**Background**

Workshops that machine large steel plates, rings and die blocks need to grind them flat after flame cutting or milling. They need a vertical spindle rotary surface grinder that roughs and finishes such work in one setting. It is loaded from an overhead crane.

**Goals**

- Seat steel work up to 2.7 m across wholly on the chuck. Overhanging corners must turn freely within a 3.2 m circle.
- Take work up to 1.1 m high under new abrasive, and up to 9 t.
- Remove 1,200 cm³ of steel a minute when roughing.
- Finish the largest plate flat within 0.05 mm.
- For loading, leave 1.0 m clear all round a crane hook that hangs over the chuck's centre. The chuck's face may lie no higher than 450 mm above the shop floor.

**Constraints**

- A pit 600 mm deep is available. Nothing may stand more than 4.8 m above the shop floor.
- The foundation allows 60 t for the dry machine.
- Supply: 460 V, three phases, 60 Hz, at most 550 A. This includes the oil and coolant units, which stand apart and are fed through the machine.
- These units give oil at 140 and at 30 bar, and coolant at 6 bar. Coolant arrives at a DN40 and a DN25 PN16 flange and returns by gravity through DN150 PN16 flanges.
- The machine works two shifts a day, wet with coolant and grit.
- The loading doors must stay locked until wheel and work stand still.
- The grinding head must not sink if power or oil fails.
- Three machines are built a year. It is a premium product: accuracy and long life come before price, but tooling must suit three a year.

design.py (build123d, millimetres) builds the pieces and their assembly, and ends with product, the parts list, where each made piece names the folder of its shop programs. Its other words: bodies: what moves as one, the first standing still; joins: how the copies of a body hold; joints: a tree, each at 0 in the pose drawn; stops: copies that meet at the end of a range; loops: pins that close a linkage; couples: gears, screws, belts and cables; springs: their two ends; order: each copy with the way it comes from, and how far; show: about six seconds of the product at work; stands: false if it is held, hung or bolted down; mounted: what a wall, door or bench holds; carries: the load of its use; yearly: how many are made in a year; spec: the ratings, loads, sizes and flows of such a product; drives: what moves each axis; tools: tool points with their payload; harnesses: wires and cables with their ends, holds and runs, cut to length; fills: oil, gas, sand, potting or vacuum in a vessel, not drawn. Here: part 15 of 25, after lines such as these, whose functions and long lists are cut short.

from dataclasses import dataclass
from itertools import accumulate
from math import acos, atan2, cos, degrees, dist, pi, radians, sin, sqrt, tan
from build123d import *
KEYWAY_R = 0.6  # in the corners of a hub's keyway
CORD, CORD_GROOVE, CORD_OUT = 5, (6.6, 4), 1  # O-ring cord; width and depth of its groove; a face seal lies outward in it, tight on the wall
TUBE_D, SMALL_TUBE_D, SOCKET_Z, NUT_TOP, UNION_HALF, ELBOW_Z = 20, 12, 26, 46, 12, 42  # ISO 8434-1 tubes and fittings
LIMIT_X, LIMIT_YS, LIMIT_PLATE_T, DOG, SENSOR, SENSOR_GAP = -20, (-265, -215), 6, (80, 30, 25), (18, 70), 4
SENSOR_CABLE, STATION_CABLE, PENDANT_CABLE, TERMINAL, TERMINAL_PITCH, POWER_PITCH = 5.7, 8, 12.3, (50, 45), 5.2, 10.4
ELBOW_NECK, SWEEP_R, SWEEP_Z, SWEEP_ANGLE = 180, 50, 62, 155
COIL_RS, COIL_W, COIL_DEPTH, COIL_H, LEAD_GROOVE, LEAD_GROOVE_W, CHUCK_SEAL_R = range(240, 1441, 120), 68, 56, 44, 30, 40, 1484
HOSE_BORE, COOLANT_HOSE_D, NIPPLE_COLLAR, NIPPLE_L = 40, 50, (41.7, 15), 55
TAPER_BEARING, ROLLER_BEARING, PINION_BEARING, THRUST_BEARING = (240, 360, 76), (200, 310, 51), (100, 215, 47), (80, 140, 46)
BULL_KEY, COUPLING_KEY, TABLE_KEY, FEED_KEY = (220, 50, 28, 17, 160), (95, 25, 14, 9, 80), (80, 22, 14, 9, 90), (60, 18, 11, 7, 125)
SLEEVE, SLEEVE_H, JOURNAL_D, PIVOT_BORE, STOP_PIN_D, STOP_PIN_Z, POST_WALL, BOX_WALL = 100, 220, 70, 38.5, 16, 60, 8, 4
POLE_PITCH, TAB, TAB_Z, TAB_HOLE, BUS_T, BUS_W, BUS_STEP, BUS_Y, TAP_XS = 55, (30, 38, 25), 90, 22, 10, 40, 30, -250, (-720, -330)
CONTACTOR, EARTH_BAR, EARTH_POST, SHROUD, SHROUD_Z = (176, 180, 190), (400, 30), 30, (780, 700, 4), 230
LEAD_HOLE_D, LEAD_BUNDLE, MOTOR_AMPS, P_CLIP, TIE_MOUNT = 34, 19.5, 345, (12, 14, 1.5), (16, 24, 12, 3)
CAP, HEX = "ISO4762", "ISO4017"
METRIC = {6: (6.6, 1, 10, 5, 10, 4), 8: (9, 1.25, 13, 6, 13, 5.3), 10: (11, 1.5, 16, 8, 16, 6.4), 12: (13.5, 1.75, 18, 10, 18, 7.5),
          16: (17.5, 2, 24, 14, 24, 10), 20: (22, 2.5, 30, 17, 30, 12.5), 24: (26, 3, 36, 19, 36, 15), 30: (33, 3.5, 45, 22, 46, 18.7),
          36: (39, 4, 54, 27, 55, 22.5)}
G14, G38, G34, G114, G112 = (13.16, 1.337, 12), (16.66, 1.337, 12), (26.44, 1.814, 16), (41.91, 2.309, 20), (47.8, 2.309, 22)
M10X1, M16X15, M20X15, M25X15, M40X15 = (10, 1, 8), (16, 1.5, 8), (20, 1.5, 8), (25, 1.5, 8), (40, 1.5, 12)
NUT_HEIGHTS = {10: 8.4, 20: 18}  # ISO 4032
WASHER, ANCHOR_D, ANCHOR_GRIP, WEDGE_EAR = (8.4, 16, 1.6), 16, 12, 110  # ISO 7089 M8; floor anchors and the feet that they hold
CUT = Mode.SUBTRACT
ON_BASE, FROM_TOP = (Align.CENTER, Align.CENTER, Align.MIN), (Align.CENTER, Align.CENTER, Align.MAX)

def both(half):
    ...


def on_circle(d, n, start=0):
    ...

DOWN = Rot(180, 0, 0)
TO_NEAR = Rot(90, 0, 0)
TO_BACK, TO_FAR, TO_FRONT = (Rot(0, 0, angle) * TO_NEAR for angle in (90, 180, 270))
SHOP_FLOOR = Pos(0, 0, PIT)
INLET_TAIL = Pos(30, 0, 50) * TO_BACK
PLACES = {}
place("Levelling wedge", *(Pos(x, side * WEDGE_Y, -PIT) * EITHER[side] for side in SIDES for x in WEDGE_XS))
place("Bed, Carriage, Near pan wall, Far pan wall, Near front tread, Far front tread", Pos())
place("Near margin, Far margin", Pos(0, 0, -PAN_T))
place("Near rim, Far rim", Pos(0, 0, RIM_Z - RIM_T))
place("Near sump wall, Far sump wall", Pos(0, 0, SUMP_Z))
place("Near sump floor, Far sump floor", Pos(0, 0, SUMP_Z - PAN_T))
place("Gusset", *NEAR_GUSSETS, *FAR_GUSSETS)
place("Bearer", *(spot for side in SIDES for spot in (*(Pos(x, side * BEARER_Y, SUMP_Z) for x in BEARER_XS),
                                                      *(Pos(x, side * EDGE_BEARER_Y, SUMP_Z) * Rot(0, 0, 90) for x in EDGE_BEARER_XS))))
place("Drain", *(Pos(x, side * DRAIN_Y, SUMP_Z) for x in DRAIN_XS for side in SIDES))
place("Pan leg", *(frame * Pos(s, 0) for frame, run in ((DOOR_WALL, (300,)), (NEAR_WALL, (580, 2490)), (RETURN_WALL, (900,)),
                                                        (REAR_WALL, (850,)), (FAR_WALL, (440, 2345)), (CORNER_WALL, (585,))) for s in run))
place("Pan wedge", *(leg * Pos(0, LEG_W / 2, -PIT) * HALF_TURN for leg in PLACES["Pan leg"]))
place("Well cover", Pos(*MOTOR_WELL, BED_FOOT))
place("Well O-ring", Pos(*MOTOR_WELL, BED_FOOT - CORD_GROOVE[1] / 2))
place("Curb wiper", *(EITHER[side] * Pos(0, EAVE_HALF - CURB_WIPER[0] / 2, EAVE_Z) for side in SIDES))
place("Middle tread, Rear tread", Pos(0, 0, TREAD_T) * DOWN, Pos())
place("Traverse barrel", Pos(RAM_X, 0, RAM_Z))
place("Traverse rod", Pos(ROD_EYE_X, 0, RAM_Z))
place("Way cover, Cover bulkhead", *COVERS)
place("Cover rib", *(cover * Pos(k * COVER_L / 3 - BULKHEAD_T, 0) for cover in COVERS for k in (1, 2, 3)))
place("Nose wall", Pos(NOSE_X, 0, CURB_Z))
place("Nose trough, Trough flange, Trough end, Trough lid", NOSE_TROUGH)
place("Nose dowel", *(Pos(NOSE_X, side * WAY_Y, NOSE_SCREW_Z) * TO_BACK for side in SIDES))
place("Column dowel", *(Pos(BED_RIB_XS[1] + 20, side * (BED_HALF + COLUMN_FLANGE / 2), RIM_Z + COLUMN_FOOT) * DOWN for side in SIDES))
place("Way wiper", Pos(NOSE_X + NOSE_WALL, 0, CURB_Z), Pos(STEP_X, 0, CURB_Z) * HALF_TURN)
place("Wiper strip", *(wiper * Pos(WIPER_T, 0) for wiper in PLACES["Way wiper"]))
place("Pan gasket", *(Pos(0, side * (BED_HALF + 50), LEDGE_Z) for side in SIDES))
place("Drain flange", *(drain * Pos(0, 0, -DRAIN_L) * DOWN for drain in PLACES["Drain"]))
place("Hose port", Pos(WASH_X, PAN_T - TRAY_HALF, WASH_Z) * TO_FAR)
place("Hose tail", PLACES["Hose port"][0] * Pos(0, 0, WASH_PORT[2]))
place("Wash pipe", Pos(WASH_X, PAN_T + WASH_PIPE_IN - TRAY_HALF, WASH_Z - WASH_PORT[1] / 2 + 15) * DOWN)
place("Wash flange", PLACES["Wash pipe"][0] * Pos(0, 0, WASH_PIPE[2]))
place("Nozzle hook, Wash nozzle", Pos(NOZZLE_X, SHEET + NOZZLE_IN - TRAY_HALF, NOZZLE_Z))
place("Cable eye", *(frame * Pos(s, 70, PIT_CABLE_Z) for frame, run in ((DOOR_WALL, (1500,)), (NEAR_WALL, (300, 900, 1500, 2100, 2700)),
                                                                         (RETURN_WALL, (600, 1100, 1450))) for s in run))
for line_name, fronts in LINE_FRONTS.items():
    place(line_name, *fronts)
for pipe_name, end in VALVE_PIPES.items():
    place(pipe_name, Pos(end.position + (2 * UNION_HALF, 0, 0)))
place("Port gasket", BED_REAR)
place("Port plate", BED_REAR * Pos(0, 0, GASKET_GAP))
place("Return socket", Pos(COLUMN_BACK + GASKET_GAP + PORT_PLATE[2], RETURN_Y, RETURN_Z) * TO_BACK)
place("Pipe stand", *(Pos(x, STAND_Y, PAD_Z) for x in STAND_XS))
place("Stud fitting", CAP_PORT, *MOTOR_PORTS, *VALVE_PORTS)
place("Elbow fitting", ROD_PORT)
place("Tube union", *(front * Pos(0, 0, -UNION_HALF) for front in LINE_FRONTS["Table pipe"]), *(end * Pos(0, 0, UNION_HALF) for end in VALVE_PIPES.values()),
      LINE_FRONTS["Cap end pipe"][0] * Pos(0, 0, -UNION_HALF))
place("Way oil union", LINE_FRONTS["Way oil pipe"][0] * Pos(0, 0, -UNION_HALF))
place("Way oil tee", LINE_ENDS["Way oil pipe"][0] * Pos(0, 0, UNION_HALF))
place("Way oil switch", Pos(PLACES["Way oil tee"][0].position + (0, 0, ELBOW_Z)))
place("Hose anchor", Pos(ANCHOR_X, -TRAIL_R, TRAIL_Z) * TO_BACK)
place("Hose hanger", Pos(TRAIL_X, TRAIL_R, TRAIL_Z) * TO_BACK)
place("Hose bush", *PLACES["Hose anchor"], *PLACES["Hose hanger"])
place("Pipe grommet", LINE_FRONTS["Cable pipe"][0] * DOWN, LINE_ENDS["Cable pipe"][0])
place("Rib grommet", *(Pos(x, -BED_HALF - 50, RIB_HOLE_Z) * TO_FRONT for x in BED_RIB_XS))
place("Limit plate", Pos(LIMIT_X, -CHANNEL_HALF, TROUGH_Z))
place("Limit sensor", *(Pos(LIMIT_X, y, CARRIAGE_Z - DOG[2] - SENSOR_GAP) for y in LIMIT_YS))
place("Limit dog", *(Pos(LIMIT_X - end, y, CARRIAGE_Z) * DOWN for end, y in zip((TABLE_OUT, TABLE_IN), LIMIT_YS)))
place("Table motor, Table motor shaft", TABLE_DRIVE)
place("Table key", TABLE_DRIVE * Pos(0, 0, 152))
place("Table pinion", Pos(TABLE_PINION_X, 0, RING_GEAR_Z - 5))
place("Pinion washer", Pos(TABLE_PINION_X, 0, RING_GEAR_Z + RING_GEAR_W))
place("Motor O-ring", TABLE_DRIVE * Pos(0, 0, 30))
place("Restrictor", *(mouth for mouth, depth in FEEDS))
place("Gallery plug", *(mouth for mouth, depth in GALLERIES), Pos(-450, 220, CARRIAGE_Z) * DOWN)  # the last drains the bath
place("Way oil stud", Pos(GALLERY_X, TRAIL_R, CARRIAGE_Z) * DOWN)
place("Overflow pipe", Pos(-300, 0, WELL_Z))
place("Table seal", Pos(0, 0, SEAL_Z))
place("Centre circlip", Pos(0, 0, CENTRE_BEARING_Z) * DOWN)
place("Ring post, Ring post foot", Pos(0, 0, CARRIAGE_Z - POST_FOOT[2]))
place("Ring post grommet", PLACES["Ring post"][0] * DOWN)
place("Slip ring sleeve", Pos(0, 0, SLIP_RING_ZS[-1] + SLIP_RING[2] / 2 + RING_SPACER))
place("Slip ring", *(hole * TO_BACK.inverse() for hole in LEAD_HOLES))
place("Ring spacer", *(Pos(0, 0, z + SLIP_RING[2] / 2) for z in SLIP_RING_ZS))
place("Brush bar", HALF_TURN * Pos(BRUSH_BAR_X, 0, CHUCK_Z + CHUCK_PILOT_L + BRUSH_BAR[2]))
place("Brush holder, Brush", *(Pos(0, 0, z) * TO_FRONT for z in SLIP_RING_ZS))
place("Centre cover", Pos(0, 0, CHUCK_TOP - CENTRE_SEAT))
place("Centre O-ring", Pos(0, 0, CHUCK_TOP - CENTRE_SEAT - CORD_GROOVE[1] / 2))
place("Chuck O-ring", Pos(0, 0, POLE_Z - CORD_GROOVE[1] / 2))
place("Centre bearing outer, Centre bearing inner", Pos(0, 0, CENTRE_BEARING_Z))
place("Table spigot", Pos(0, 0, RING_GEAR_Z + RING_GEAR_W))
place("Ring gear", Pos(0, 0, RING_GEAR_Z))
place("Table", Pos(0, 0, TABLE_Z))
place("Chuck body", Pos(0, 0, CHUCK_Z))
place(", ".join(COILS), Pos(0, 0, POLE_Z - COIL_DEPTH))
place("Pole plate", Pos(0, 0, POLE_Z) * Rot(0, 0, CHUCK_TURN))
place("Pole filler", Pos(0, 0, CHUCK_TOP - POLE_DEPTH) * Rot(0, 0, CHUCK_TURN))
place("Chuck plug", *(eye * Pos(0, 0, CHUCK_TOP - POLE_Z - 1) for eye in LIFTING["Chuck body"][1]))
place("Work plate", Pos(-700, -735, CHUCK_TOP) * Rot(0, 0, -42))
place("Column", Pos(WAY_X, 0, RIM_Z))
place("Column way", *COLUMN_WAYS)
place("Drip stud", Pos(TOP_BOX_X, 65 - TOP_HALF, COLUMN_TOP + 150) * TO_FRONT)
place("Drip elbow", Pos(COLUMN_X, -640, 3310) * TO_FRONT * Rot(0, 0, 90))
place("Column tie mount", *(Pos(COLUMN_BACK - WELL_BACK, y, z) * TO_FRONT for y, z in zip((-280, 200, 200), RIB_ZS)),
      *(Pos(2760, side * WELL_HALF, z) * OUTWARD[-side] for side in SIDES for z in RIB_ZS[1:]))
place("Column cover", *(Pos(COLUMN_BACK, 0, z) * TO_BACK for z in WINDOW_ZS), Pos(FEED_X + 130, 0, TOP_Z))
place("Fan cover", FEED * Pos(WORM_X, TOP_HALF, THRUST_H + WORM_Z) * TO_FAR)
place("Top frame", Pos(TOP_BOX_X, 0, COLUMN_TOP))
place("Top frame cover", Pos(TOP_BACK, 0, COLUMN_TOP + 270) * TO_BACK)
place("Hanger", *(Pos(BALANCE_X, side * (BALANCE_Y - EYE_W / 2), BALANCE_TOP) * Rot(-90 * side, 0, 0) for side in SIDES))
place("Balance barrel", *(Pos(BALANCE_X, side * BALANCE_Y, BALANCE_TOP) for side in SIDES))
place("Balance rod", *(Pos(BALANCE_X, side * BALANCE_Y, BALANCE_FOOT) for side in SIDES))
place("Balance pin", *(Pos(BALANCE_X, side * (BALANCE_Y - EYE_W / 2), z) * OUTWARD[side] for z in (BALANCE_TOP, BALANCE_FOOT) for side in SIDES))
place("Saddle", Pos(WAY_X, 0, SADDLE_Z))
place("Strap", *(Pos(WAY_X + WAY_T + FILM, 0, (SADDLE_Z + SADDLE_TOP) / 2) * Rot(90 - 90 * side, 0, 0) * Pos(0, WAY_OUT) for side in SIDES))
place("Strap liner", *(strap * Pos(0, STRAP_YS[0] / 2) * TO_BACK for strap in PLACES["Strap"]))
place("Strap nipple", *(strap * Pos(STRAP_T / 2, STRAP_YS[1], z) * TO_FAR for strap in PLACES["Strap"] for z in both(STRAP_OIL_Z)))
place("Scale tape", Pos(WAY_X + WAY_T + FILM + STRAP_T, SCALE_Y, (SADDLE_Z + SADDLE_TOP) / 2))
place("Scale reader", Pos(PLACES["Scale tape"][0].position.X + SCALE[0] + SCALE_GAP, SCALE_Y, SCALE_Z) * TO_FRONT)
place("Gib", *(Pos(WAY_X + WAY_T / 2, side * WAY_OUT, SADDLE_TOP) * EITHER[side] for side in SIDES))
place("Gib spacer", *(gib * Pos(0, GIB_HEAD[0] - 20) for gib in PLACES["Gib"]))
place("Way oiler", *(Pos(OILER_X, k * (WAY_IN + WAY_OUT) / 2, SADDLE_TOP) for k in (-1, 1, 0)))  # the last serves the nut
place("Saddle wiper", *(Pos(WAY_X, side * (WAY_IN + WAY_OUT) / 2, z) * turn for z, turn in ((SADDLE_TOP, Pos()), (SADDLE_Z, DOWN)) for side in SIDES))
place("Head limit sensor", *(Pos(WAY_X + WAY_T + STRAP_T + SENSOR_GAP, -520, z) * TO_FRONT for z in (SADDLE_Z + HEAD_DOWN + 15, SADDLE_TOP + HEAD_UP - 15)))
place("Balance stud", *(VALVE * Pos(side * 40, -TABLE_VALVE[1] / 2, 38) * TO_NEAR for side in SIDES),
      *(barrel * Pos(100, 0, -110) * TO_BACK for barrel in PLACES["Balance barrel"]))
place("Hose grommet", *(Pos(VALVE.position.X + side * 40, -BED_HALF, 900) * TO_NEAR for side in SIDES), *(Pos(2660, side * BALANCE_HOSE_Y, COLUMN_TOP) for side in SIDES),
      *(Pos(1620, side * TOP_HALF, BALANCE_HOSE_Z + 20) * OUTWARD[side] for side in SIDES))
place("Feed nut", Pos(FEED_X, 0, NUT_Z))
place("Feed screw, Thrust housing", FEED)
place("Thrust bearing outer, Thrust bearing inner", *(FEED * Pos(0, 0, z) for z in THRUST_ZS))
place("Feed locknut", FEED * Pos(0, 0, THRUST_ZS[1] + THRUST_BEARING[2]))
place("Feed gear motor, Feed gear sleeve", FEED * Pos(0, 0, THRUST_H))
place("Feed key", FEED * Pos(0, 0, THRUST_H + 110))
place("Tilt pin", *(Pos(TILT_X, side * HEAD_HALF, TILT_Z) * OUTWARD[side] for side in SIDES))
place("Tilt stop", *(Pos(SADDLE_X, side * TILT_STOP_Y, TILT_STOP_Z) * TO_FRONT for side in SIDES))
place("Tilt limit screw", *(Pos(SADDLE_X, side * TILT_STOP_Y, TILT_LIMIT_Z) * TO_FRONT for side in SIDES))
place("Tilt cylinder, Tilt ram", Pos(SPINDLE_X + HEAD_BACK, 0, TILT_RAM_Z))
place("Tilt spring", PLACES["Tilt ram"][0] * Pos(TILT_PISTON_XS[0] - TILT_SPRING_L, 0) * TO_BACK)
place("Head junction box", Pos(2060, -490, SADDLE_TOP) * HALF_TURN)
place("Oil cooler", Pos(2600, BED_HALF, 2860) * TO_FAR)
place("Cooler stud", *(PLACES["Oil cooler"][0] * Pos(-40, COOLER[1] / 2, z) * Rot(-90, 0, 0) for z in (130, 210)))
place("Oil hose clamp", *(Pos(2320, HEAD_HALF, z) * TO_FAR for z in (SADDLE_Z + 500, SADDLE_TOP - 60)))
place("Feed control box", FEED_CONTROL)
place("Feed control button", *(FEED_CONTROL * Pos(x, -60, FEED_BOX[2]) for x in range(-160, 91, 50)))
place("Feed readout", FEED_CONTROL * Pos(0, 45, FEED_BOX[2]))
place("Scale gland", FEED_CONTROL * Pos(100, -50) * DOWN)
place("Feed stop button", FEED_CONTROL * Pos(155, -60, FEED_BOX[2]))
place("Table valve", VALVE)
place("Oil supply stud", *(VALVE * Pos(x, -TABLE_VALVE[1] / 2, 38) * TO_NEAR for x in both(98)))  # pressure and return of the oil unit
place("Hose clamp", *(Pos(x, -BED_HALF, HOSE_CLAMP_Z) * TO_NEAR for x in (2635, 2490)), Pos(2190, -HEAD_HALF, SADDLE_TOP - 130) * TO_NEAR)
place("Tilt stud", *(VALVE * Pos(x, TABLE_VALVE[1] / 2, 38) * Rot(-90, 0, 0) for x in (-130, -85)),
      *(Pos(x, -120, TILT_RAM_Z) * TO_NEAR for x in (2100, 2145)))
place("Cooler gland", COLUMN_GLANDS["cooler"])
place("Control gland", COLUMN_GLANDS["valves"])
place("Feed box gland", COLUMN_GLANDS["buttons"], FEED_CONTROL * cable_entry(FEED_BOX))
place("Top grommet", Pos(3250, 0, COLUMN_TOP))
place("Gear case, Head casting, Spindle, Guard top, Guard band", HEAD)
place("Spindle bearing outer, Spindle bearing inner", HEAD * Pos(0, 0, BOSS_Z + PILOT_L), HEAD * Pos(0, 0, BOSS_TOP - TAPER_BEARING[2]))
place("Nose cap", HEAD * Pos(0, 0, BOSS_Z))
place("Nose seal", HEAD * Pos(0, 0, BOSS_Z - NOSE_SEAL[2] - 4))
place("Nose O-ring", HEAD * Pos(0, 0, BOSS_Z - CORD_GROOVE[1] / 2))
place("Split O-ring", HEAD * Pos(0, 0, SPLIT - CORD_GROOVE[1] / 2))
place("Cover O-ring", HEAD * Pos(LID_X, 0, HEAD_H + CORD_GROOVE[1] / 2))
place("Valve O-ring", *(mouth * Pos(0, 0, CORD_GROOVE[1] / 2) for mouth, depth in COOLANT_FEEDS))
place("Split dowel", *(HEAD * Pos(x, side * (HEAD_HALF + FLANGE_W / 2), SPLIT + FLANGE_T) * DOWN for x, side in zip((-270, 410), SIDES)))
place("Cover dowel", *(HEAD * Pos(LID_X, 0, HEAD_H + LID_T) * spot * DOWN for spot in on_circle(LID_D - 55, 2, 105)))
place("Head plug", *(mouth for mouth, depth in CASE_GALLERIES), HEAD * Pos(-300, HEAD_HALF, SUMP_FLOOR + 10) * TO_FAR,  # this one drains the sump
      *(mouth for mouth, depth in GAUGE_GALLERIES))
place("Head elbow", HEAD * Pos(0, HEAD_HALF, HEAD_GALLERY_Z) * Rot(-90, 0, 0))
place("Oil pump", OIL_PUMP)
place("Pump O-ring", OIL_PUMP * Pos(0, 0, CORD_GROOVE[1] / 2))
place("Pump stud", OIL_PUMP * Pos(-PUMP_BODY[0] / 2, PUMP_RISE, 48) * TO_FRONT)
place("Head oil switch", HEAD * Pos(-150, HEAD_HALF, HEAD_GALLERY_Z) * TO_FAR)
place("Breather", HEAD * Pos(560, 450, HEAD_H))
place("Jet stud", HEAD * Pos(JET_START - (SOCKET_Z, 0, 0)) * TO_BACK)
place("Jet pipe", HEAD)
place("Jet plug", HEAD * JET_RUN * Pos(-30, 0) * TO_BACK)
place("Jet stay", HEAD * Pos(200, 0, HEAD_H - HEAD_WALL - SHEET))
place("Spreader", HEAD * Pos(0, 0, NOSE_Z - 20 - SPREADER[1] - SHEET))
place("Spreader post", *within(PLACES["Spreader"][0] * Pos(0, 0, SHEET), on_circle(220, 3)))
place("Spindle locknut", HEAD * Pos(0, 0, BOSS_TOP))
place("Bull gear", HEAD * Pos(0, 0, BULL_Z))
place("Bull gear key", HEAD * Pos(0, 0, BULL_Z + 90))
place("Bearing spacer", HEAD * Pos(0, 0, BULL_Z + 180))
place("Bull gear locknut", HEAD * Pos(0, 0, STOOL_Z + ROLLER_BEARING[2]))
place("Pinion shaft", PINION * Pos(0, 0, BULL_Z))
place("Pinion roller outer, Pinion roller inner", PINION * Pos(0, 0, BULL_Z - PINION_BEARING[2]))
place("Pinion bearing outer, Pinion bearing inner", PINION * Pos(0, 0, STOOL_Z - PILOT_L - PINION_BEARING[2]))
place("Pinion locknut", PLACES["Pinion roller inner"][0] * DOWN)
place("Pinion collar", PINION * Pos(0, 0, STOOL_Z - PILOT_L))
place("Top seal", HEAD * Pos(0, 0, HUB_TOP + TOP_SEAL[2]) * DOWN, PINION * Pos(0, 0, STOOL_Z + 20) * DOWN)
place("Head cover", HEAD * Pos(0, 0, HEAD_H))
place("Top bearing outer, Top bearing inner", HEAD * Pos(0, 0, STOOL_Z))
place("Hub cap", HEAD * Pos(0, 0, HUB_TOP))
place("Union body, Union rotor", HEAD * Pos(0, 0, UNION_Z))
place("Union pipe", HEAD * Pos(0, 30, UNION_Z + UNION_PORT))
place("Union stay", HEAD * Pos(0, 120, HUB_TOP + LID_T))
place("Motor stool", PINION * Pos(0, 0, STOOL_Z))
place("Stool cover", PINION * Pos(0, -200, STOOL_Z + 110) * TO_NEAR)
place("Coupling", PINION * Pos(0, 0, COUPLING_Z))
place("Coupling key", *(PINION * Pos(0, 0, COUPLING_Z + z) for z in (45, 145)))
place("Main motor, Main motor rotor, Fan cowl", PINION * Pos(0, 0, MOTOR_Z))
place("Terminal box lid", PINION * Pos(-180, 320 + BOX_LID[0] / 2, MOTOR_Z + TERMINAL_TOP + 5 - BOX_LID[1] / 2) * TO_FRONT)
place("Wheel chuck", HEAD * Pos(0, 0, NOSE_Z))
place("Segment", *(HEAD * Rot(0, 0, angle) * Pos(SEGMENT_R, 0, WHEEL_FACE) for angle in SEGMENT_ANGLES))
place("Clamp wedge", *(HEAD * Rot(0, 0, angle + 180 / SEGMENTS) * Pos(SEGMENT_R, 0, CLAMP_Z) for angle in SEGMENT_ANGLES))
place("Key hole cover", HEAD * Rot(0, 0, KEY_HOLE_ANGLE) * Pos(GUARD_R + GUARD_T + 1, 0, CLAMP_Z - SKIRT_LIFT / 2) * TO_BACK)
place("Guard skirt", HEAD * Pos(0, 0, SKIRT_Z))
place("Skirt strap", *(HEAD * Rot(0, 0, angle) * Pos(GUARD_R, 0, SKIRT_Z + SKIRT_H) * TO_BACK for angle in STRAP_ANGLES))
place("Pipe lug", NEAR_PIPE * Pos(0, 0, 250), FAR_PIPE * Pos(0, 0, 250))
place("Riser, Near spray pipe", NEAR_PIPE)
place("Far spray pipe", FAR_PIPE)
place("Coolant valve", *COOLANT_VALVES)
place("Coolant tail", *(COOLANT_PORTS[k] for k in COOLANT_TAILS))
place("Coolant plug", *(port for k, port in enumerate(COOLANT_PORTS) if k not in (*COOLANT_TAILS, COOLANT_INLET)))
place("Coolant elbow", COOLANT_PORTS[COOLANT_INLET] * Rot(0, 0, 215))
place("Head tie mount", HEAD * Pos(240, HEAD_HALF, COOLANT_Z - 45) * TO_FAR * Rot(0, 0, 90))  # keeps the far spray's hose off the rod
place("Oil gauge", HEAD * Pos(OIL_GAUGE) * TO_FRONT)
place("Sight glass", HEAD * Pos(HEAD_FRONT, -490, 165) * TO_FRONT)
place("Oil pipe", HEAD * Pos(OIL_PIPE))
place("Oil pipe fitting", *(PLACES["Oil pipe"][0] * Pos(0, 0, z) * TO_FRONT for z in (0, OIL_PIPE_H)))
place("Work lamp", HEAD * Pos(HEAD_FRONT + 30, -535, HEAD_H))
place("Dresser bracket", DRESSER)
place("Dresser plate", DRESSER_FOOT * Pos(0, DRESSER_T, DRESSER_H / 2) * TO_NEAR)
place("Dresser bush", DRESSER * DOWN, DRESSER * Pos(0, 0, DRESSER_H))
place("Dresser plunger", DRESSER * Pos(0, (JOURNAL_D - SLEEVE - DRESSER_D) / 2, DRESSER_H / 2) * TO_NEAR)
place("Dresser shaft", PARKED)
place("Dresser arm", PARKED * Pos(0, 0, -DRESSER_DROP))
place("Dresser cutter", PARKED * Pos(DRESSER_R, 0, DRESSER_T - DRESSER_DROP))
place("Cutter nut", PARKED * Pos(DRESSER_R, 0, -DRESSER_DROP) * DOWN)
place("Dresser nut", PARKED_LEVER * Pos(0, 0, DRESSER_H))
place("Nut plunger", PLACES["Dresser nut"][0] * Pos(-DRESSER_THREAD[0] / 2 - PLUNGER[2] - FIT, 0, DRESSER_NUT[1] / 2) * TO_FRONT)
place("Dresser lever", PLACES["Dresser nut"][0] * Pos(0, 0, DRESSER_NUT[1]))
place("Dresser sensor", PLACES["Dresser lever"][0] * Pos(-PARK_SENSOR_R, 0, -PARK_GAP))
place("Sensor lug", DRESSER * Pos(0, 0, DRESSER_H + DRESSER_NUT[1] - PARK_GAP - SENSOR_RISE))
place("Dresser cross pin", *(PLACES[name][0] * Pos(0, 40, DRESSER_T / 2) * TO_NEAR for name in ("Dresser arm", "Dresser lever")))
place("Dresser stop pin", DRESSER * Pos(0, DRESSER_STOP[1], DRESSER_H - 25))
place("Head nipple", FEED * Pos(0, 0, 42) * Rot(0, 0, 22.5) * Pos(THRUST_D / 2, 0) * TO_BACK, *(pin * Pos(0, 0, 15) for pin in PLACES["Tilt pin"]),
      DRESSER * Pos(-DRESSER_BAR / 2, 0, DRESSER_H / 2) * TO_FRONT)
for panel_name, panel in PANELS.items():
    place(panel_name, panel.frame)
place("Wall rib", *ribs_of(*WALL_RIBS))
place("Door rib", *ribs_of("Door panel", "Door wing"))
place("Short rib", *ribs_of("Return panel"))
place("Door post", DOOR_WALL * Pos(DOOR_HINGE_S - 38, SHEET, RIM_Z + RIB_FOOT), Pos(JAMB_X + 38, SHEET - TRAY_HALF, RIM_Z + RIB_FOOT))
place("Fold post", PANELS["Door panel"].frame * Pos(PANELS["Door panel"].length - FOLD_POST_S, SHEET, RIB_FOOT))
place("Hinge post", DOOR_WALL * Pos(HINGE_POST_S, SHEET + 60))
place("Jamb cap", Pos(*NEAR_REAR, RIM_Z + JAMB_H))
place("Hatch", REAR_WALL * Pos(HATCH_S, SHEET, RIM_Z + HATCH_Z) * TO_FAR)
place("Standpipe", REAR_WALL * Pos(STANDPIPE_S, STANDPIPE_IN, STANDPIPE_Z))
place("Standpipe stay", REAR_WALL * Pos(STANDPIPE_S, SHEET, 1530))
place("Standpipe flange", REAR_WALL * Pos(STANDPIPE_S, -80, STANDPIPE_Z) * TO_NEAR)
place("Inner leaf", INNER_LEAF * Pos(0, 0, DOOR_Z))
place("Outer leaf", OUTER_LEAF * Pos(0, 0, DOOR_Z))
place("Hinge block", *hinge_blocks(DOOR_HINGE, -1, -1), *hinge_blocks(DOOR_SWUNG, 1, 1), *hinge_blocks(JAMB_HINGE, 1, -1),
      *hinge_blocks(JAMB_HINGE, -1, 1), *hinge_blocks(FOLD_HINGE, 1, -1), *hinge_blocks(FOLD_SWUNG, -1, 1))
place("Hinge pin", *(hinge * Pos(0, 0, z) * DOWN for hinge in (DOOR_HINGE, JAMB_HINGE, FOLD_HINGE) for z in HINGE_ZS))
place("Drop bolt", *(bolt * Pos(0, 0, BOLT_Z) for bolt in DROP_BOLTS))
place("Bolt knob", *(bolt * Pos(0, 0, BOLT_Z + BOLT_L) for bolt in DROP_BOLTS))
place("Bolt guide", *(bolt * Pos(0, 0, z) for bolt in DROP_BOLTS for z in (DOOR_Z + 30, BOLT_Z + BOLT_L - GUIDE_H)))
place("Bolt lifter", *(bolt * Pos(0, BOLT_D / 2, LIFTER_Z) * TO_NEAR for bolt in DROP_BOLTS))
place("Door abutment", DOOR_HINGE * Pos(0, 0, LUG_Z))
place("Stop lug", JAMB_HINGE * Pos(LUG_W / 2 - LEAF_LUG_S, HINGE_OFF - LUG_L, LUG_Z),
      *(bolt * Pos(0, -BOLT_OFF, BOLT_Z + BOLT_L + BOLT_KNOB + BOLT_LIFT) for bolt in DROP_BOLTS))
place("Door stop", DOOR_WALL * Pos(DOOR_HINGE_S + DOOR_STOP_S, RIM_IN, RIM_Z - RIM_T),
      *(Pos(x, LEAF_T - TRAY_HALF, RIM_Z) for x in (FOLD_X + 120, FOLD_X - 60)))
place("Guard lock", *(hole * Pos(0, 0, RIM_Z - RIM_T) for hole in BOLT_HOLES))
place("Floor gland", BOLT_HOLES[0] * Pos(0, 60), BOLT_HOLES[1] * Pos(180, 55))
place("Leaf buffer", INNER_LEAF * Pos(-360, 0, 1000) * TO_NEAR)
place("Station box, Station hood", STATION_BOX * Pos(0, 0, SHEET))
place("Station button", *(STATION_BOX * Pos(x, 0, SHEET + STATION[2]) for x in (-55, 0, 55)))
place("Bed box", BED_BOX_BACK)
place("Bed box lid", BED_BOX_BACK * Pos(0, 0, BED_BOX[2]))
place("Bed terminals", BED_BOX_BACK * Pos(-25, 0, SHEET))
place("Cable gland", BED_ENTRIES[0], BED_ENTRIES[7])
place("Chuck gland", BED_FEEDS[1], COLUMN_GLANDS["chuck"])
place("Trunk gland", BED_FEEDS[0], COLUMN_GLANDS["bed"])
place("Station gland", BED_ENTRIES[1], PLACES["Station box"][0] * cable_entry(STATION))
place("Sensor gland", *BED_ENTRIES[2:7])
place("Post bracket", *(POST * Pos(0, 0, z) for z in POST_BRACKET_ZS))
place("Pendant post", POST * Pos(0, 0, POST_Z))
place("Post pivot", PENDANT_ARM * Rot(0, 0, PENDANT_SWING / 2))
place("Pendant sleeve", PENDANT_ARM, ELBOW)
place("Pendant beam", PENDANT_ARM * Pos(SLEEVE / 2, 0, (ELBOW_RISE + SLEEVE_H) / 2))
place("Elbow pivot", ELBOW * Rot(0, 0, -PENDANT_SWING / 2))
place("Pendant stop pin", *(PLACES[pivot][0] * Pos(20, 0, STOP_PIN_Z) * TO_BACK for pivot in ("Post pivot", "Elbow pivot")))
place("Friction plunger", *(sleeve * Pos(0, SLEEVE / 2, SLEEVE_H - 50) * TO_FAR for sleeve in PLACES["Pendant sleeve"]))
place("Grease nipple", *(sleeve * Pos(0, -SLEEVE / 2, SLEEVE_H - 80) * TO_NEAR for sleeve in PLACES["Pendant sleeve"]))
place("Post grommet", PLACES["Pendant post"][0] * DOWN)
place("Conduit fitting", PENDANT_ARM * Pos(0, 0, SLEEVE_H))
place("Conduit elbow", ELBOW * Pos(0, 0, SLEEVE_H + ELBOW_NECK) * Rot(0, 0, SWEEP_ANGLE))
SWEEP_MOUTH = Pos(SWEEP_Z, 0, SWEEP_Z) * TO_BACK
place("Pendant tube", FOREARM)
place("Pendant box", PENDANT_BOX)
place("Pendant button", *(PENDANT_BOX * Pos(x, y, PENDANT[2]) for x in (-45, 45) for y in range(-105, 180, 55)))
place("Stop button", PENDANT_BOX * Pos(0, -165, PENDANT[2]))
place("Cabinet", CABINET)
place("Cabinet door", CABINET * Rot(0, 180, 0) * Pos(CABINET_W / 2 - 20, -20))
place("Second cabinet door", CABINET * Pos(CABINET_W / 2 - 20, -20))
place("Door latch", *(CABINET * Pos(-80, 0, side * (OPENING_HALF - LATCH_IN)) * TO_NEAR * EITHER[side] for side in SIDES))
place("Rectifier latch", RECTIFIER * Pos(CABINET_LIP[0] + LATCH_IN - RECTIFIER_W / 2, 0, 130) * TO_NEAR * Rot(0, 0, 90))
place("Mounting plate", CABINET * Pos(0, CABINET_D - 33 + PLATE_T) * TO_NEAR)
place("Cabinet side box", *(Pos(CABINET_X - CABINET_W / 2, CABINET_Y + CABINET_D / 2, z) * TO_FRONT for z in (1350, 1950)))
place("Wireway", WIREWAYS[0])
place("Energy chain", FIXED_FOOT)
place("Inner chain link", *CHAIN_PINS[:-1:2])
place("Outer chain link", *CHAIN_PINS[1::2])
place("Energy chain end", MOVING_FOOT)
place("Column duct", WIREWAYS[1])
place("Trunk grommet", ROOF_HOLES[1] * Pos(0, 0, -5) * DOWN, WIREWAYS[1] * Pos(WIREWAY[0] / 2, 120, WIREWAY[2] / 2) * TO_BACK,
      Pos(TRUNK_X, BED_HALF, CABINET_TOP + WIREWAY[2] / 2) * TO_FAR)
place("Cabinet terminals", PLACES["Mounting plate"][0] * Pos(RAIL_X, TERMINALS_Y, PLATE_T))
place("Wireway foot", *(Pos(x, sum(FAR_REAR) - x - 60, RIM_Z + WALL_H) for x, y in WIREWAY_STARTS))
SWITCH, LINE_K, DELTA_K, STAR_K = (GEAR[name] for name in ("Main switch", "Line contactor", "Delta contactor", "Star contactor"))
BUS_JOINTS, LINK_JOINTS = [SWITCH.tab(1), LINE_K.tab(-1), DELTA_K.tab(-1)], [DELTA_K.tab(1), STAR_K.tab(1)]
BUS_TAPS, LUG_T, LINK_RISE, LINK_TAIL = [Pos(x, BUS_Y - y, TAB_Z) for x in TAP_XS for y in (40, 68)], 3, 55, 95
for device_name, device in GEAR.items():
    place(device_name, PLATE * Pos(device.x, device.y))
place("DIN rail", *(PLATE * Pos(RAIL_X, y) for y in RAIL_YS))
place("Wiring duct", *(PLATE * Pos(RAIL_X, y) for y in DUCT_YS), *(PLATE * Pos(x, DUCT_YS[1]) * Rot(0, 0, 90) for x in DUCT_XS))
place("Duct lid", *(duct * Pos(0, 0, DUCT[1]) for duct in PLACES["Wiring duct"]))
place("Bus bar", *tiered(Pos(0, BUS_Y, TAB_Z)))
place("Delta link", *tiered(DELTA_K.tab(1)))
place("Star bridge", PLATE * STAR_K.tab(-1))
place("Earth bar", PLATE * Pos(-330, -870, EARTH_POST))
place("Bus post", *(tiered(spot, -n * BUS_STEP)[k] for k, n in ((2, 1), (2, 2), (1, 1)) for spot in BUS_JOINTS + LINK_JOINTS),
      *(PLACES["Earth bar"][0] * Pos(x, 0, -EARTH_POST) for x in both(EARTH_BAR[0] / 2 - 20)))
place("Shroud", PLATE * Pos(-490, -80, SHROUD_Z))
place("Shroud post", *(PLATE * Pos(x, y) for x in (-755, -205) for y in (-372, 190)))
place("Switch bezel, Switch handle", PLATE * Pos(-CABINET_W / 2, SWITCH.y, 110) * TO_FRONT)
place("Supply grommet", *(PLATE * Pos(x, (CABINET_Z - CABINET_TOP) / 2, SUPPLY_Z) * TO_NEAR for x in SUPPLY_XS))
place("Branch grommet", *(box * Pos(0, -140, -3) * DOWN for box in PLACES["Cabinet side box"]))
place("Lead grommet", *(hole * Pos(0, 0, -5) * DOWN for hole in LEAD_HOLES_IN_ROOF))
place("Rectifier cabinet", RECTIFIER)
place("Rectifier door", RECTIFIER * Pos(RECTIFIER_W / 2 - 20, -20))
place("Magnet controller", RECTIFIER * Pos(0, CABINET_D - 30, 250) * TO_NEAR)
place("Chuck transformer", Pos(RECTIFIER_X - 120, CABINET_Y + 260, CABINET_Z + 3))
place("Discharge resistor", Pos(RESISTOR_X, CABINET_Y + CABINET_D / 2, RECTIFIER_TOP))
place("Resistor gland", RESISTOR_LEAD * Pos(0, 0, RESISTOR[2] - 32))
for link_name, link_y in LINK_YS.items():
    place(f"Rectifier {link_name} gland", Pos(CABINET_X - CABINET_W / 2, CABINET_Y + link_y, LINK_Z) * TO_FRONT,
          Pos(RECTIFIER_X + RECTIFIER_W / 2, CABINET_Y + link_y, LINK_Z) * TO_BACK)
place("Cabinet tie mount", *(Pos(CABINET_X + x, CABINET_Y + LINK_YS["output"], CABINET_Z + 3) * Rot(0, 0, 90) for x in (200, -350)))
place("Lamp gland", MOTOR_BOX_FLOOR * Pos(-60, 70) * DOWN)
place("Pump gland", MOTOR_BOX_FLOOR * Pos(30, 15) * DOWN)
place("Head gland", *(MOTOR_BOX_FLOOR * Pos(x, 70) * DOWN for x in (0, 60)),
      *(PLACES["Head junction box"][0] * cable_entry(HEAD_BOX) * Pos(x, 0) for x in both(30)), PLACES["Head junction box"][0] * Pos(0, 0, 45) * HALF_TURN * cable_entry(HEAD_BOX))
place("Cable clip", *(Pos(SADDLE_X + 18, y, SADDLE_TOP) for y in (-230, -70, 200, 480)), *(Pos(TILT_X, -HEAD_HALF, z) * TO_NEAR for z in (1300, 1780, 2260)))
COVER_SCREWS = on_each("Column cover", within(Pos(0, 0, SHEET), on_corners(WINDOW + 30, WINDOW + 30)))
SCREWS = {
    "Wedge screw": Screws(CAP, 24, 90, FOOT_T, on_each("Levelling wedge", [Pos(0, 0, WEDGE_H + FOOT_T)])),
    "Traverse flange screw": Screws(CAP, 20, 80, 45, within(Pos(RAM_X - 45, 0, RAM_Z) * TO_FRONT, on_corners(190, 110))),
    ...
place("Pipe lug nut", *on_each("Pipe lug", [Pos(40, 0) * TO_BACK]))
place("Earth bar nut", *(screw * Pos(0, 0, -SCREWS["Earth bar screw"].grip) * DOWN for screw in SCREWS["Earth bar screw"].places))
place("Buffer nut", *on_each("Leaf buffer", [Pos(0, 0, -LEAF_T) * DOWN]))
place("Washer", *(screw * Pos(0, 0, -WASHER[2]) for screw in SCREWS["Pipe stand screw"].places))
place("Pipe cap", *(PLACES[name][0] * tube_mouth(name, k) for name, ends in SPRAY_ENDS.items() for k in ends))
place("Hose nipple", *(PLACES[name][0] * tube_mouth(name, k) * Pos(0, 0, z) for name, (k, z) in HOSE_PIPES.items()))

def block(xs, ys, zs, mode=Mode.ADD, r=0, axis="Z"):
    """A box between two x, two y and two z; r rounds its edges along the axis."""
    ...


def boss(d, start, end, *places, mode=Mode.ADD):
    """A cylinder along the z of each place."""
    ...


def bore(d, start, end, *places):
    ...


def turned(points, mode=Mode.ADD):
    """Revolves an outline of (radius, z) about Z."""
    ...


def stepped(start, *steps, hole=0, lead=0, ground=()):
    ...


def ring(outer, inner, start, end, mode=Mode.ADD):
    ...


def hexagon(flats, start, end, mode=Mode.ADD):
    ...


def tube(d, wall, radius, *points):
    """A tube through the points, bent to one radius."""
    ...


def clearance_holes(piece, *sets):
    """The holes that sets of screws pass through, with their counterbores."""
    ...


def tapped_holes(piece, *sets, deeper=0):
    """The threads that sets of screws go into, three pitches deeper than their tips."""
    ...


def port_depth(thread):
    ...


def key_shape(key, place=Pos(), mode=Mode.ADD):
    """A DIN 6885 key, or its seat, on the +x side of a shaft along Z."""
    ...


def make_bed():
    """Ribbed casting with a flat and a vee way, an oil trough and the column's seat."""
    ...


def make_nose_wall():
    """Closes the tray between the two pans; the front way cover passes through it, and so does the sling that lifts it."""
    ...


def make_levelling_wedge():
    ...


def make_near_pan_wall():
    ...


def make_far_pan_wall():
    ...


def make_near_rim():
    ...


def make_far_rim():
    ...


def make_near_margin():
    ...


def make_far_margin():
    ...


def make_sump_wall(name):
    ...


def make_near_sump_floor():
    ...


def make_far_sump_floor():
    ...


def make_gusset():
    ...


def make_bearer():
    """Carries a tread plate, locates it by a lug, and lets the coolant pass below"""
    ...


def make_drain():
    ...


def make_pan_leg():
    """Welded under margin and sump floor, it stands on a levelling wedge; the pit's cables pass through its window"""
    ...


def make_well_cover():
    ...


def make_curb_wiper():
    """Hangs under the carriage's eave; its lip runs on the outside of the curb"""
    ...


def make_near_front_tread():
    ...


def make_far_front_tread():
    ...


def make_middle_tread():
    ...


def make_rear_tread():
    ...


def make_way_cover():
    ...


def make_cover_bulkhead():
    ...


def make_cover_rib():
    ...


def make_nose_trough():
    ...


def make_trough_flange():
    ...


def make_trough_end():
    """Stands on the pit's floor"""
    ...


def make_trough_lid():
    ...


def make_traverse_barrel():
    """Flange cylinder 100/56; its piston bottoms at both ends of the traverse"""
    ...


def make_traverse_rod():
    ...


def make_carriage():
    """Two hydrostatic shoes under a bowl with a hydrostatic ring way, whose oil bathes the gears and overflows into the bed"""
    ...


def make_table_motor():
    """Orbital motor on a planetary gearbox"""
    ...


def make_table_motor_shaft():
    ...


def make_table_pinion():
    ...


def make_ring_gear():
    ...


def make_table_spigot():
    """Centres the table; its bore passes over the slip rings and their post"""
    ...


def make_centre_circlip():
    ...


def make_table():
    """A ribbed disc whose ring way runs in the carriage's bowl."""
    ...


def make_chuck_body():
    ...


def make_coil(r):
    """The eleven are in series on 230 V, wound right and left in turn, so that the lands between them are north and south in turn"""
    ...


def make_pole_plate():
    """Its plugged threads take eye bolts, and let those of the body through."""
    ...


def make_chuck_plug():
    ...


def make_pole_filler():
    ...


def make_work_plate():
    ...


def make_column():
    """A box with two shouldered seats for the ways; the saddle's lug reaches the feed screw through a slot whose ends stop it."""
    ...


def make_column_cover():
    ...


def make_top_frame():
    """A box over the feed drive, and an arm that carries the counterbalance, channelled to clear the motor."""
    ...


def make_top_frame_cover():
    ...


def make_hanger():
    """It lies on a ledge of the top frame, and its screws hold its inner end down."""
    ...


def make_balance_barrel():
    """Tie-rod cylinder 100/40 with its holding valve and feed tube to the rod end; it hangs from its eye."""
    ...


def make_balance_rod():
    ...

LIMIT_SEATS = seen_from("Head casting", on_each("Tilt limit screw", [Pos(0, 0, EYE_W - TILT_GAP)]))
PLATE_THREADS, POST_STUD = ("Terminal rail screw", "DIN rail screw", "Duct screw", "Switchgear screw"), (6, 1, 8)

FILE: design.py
def finger(x, start, end):
    block((x - TAB[0] / 2, x + TAB[0] / 2), (start, end), (0, BUS_T), r=4)


def make_bus_bar():
    """One phase, from the main switch to the line and delta contactors, with two fingers for the smaller feeders."""
    with BuildPart() as bar:
        block((TAP_XS[0] - TAB[0] / 2, TAP_XS[1] + TAB[0] / 2), both(BUS_W / 2), (0, BUS_T), r=4)
        for x, y, z in (spot.position for spot in BUS_JOINTS + BUS_TAPS[1::2]):
            finger(x, 0, y - BUS_Y + (15 if y > BUS_Y else -15))
        clearance_holes("Bus bar", "Short bus screw")
        tapped_holes("Bus bar", "Tap screw")
    return bar.part


def make_delta_link():
    """It joins like poles of the delta and star contactors, and its tail takes a lead of the motor."""
    span = STAR_K.x - DELTA_K.x
    with BuildPart() as link:
        block((0, span), (LINK_RISE - TAB[0] / 2, LINK_RISE + TAB[0] / 2), (0, BUS_T))
        finger(0, -15, LINK_TAIL + 15)
        finger(span, -15, LINK_RISE + TAB[0] / 2)
        clearance_holes("Delta link", "Short bus screw")
        tapped_holes("Delta link", "Motor lug screw")
    return link.part


def make_star_bridge():
    with BuildPart() as bridge:
        block(both(POLE_PITCH + 15), both(TAB[0] / 2), (0, BUS_T))
        clearance_holes("Star bridge", "Bridge screw")
    return bridge.part


def make_earth_bar():
    with BuildPart() as bar:
        block(both(EARTH_BAR[0] / 2), both(EARTH_BAR[1] / 2), (0, BUS_T))
        clearance_holes("Earth bar", "Earth bar screw")
        tapped_holes("Earth bar", "Earth screw")
    return bar.part


def make_bus_post():
    with BuildPart() as post:
        ring(TAB[0], METRIC[10][0], 0, BUS_STEP)
    return post.part


def make_shroud():
    """It keeps fingers off the bars, and reaches 90 past them all round."""
    with BuildPart() as shroud:
        block(both(SHROUD[0] / 2), both(SHROUD[1] / 2), (0, SHROUD[2]), r=10)
        clearance_holes("Shroud", "Shroud screw")
    return shroud.part


def make_shroud_post():
    with BuildPart() as post:
        boss(POST_STUD[0], -POST_STUD[2], 0)
        hexagon(17, 0, SHROUD_Z)
        tapped_holes("Shroud post", "Shroud screw")
    return post.part


def make_tie_mount():
    width, length, height, t = TIE_MOUNT
    with BuildPart() as mount:
        block((-width / 2, 1.5 * width), both(length / 2), (0, t))
        block(both(width / 2), both(length / 2), (t, height))
        block(both(width / 2), both(length / 4), (t, height - t), CUT)
        clearance_holes("Cabinet tie mount", "Cabinet tie screw")
    return mount.part


def make_cable_clip():
    width, reach, t = P_CLIP
    middle = Pos(0, 0, SENSOR_CABLE / 2 + t) * TO_NEAR
    with BuildPart() as clip:
        block((0, reach + width / 2), both(width / 2), (0, t))
        boss(SENSOR_CABLE + 2 * t, *both(width / 2), middle)
        bore(SENSOR_CABLE, *both(width / 2), middle)
        clearance_holes("Cable clip", "Cable clip screw")
    return clip.part


# ---------------------------------------------------------------- Standard parts

def make_screw(kind, d, length):
    head, socket, flats, height = METRIC[d][2:]
    with BuildPart() as screw:
        if kind == CAP:
            stepped(-length, (d, 0), (head, d))
            hexagon(socket, 0.45 * d, d, CUT)
        else:
            boss(d, -length, 0)
            hexagon(flats, 0, height)
    return screw.part


def make_nut(d):
    with BuildPart() as nut:
        hexagon(METRIC[d][4], 0, NUT_HEIGHTS[d])
        bore(d, 0, NUT_HEIGHTS[d])
    return nut.part


def make_washer():
    inner, outer, t = WASHER
    with BuildPart() as washer:
        ring(outer, inner, 0, t)
    return washer.part


def raceway(bearing):
    return bearing[0] + 0.32 * (bearing[1] - bearing[0])


def make_inner_ring(bearing):
    with BuildPart() as inner:
        ring(raceway(bearing), bearing[0], 0, bearing[2])
    return inner.part


def make_outer_ring(bearing):
    with BuildPart() as outer:
        ring(bearing[1], raceway(bearing) + 0.1, 0, bearing[2])
    return outer.part


def make_locknut(thread, outside, width):
    with BuildPart() as nut:
        ring(outside, thread, 0, width)
        with PolarLocations(outside / 2, 4):
            Box(outside / 15, outside / 15, width, align=ON_BASE, mode=CUT)
    return nut.part


def make_key(key):
    with BuildPart() as bar:
        key_shape(key)
        chamfer(bar.faces().sort_by(Axis.X)[-1].edges(), KEYWAY_R)
    return bar.part


def make_dowel(d, length):
    with BuildPart() as pin:
        boss(d, 0, length)
        chamfer(pin.edges().filter_by(GeomType.CIRCLE), d / 10)
    return pin.part


def make_o_ring(inner):
    with BuildPart() as o_ring:
        Torus((inner + CORD) / 2, CORD / 2)
    return o_ring.part


def make_shaft_seal(shaft, seat, width):
    """DIN 3760; its lip points up, toward the oil."""
    with BuildPart() as seal:
        turned([(shaft / 2 + 2, 0), (seat / 2 + 0.1, 0), (seat / 2 + 0.1, width), (seat / 2 - 3, width), (seat / 2 - 3, 3), (shaft / 2 + 5, 3),
                (shaft / 2 + 4, width - 1), (shaft / 2 - 0.5, width - 1), (shaft / 2 - 0.5, width - 4)])
    return seal.part


def tube_end(tube_d, frame, socket=SOCKET_Z):
    """One end of a cutting-ring fitting along the frame's z: neck, nut, and the tube's socket."""
    top = socket + NUT_TOP - SOCKET_Z
    boss(tube_d + 8, 0, top, frame)
    with BuildSketch(Plane(frame * Pos(0, 0, top))) as nut:
        RegularPolygon(0.9 * tube_d, 6, major_radius=False)
    extrude(nut.sketch, SOCKET_Z - NUT_TOP - 2)
    bore(tube_d, socket, top, frame)
    bore(0.75 * tube_d, 0, top, frame)


def make_stud_fitting(thread, tube_d):
    with BuildPart() as fitting:
        boss(thread[0], -thread[2], 0)
        hexagon(round(thread[0] + 5.5), 0, 14)
        tube_end(tube_d, Pos())
        bore(0.75 * tube_d, -thread[2], 0)
    return fitting.part


def make_elbow_fitting(thread, tube_d):
    with BuildPart() as fitting:
        stepped(-thread[2], (thread[0], 0), (round(thread[0] + 5.5), ELBOW_Z + tube_d))
        tube_end(tube_d, Pos(0, 0, ELBOW_Z) * TO_BACK)
        bore(0.8 * tube_d, -thread[2], ELBOW_Z + tube_d / 2)
    return fitting.part


def make_tube_union(tube_d, branch=None):
    """A straight union, or a tee with a tapped branch toward y."""
    with BuildPart() as union:
        hexagon(tube_d + 12, *both(6))
        if branch:
            boss(19, 0, ELBOW_Z, Rot(-90, 0, 0))
        for frame in (Pos(), DOWN):
            tube_end(tube_d, frame, UNION_HALF)
        if branch:
            bore(branch[0], ELBOW_Z - port_depth(branch), ELBOW_Z, Rot(-90, 0, 0))
            bore(6, 0, ELBOW_Z, Rot(-90, 0, 0))
    return union.part


def make_plug(thread):
    with BuildPart() as plug:
        boss(thread[0], -thread[2], 0)
        hexagon(round(thread[0] / 2), -6, 0, CUT)
    return plug.part


def make_hose_elbow(thread, d):
    z = INLET_TAIL.position.Z
    with BuildPart() as elbow:
        stepped(-thread[2], (thread[0], 0), (d + 6, z + d / 2 + 4))
        fillet(elbow.edges().sort_by(Axis.Z)[-1], 3)
        hexagon(round(thread[0] + 8), 0, 12)
        boss(d, -30, 45, INLET_TAIL)
        bore(d - 8, -30, 45, INLET_TAIL)
        bore(thread[0] - 7, -thread[2], z + d / 2 - 2)
    return elbow.part


def make_hose_tail(thread, d):
    with BuildPart() as tail:
        stepped(-thread[2], (thread[0], 0), (d, 45))
        hexagon(round(thread[0] + 5.5), 0, 12)
        bore(thread[0] - 7, -thread[2], 45)
    return tail.part


def make_hose_nipple():
    with BuildPart() as nipple:
        stepped(0, NIPPLE_COLLAR, (HOSE_BORE - 1, NIPPLE_L - 8), (HOSE_BORE + 1, NIPPLE_L), hole=HOSE_BORE - 8)
    return nipple.part


def make_weld_socket(thread):
    with BuildPart() as socket:
        ring(round(thread[0] + 8), thread[0], 0, 2 * thread[2] + 4)
    return socket.part


def make_pipe_flange(pipe_d, rim, circle, holes, hole_d, raised):
    """EN 1092-1 type 01, PN16; the pipe ends at z = 0, short of the face."""
    with BuildPart() as flange:
        stepped(-14, (rim, 4), (raised, 6), hole=pipe_d + 0.4)
        bore(hole_d, -14, 6, *on_circle(circle, holes, 180 / holes))
    return flange.part


def make_sensor(length, lock):
    """Its face is at z = 0; its lock nut bears that far behind it, and an M12 socket ends it."""
    with BuildPart() as sensor:
        stepped(-length - 12, (12, -length), (SENSOR[0], 0))
        hexagon(24, -lock - 4, -lock)
    return sensor.part


def make_pressure_switch():
    with BuildPart() as switch:
        stepped(-G14[2], (G14[0], 0), (18, 12), (30, 68), (12, 80))
        hexagon(22, 0, 12)
    return switch.part


def make_gland(thread, cable):
    with BuildPart() as gland:
        stepped(-thread[2], (thread[0], 0), (thread[0] + 1, 24), lead=1)
        for zs in ((0, 5), (9, 20)):
            hexagon(thread[0] + 4, *zs)
        bore(cable, -thread[2], 24)
    return gland.part


def make_hose_clamp(name, size, hose_d):
    with BuildPart() as clamp:  # DIN 3015-1
        Box(*size, align=ON_BASE)
        bore(2 * hose_d, *both(size[1]), Pos(0, 0, size[2] / 2) * TO_NEAR)
        clearance_holes(name, f"{name} screw")
    return clamp.part


def make_conduit_fitting(thread, conduit):
    with BuildPart() as fitting:
        stepped(-thread[2], (thread[0], 0), (thread[0] + 2, 34), hole=conduit - 6, lead=1)
        for zs in ((0, 8), (14, 30)):
            hexagon(thread[0] + 6, *zs)
        bore(conduit, 8, 34)
    return fitting.part


def make_conduit_elbow(thread, conduit):
    with BuildSketch(Plane(SWEEP_MOUTH)) as nut:
        RegularPolygon(thread[0] / 2 + 3, 6, major_radius=False)
    with BuildPart() as elbow:
        stepped(-thread[2], (thread[0], 0), lead=1)
        hexagon(thread[0] + 6, 0, 8)
        bore(conduit - 6, -thread[2], 8)
        tube(conduit + 4, 5, SWEEP_R, (0, 0, 8), (0, 0, SWEEP_Z), SWEEP_MOUTH.position)
        extrude(nut.sketch, 26)
        bore(conduit, 0, 26, SWEEP_MOUTH)
    return elbow.part


def make_grease_nipple():
    with BuildPart() as nipple:  # DIN 71412 A
        stepped(-M10X1[2], (M10X1[0], 0), (5, 8), (6.5, 12), lead=1)
        hexagon(11, 0, 4)
    return nipple.part


def make_friction_plunger():
    """Its sprung nose bears on the journal, so that the pendant stays where it is put"""
    nose = (JOURNAL_D - 0.1 - SLEEVE) / 2
    with BuildPart() as plunger:
        stepped(nose, (6, nose + 3), (12, nose + 26))
        hexagon(6, nose + 21, nose + 26, CUT)
    return plunger.part


# ---------------------------------------------------------------- Assembly

def placed(name, piece):
    return [SHOP_FLOOR * place * piece for place in PLACES[name]]


def screwed(*size):
    screw = make_screw(*size)
    return [SHOP_FLOOR * place * screw for screws in SCREWS.values() if screws.size == size for place in screws.places]


if __name__ == "__main__":
    assembly = Compound(children=[
        *placed("Levelling wedge", make_levelling_wedge()),  # Levelling wedge
        *placed("Pan wedge", make_levelling_wedge()),  # Levelling wedge
        *placed("Bed", make_bed()),  # Bed
        *placed("Carriage", make_carriage()),  # Carriage
        *placed("Near pan wall", make_near_pan_wall()),  # Near pan wall
        *placed("Far pan wall", make_far_pan_wall()),  # Far pan wall
        *placed("Near front tread", make_near_front_tread()),  # Near front tread
        *placed("Far front tread", make_far_front_tread()),  # Far front tread
        *placed("Near margin", make_near_margin()),  # Near margin
        *placed("Far margin", make_far_margin()),  # Far margin
        *placed("Near rim", make_near_rim()),  # Near rim
        *placed("Far rim", make_far_rim()),  # Far rim
        *placed("Near sump wall", make_sump_wall("Near sump wall")),  # Near sump wall
        *placed("Far sump wall", make_sump_wall("Far sump wall")),  # Far sump wall
        *placed("Near sump floor", make_near_sump_floor()),  # Near sump floor
        *placed("Far sump floor", make_far_sump_floor()),  # Far sump floor
        *placed("Gusset", make_gusset()),  # Gusset
        *placed("Bearer", make_bearer()),  # Bearer
        *placed("Drain", make_drain()),  # Drain
        *placed("Pan leg", make_pan_leg()),  # Pan leg
        *placed("Well cover", make_well_cover()),  # Well cover
        *placed("Curb wiper", make_curb_wiper()),  # Curb wiper
        *placed("Middle tread", make_middle_tread()),  # Middle tread
        *placed("Rear tread", make_rear_tread()),  # Rear tread
        *placed("Traverse barrel", make_traverse_barrel()),  # Traverse barrel
        *placed("Traverse rod", make_traverse_rod()),  # Traverse rod
        *placed("Way cover", make_way_cover()),  # Way cover
        *placed("Cover bulkhead", make_cover_bulkhead()),  # Cover bulkhead
        *placed("Cover rib", make_cover_rib()),  # Cover rib
        *placed("Nose wall", make_nose_wall()),  # Nose wall
        *placed("Nose trough", make_nose_trough()),  # Nose trough
        *placed("Trough flange", make_trough_flange()),  # Trough flange
        *placed("Trough end", make_trough_end()),  # Trough end
        *placed("Trough lid", make_trough_lid()),  # Trough lid
        *placed("Table motor", make_table_motor()),  # Table motor
        *placed("Table motor shaft", make_table_motor_shaft()),  # Table motor shaft
        *placed("Table key", make_key(TABLE_KEY)),  # Table key
        *placed("Table pinion", make_table_pinion()),  # Table pinion
        *placed("Centre bearing outer", make_outer_ring(ROLLER_BEARING)),  # Centre bearing outer
        *placed("Centre bearing inner", make_inner_ring(ROLLER_BEARING)),  # Centre bearing inner
        *placed("Table spigot", make_table_spigot()),  # Table spigot
        *placed("Ring gear", make_ring_gear()),  # Ring gear
        *placed("Table", make_table()),  # Table
        *placed("Chuck body", make_chuck_body()),  # Chuck body
        *placed("Coil 480", make_coil(COIL_RS[0])),  # Coil 480
        *placed("Coil 720", make_coil(COIL_RS[1])),  # Coil 720
        *placed("Coil 960", make_coil(COIL_RS[2])),  # Coil 960
        *placed("Coil 1200", make_coil(COIL_RS[3])),  # Coil 1200
        *placed("Coil 1440", make_coil(COIL_RS[4])),  # Coil 1440
        *placed("Coil 1680", make_coil(COIL_RS[5])),  # Coil 1680
        *placed("Coil 1920", make_coil(COIL_RS[6])),  # Coil 1920
        *placed("Coil 2160", make_coil(COIL_RS[7])),  # Coil 2160
        *placed("Coil 2400", make_coil(COIL_RS[8])),  # Coil 2400
        *placed("Coil 2640", make_coil(COIL_RS[9])),  # Coil 2640
        *placed("Coil 2880", make_coil(COIL_RS[10])),  # Coil 2880
        *placed("Chuck plug", make_chuck_plug()),  # Chuck plug
        *placed("Centre circlip", make_centre_circlip()),  # Centre circlip
        *placed("Pole plate", make_pole_plate()),  # Pole plate
        *placed("Pole filler", make_pole_filler()),  # Pole filler
        *placed("Work plate", make_work_plate()),  # Work plate
        *placed("Column", make_column()),  # Column
        *placed("Column cover", make_column_cover()),  # Column cover
        *placed("Top frame", make_top_frame()),  # Top frame
        *placed("Top frame cover", make_top_frame_cover()),  # Top frame cover
        *placed("Hanger", make_hanger()),  # Hanger
        *placed("Balance barrel", make_balance_barrel()),  # Balance barrel
        *placed("Balance rod", make_balance_rod()),  # Balance rod
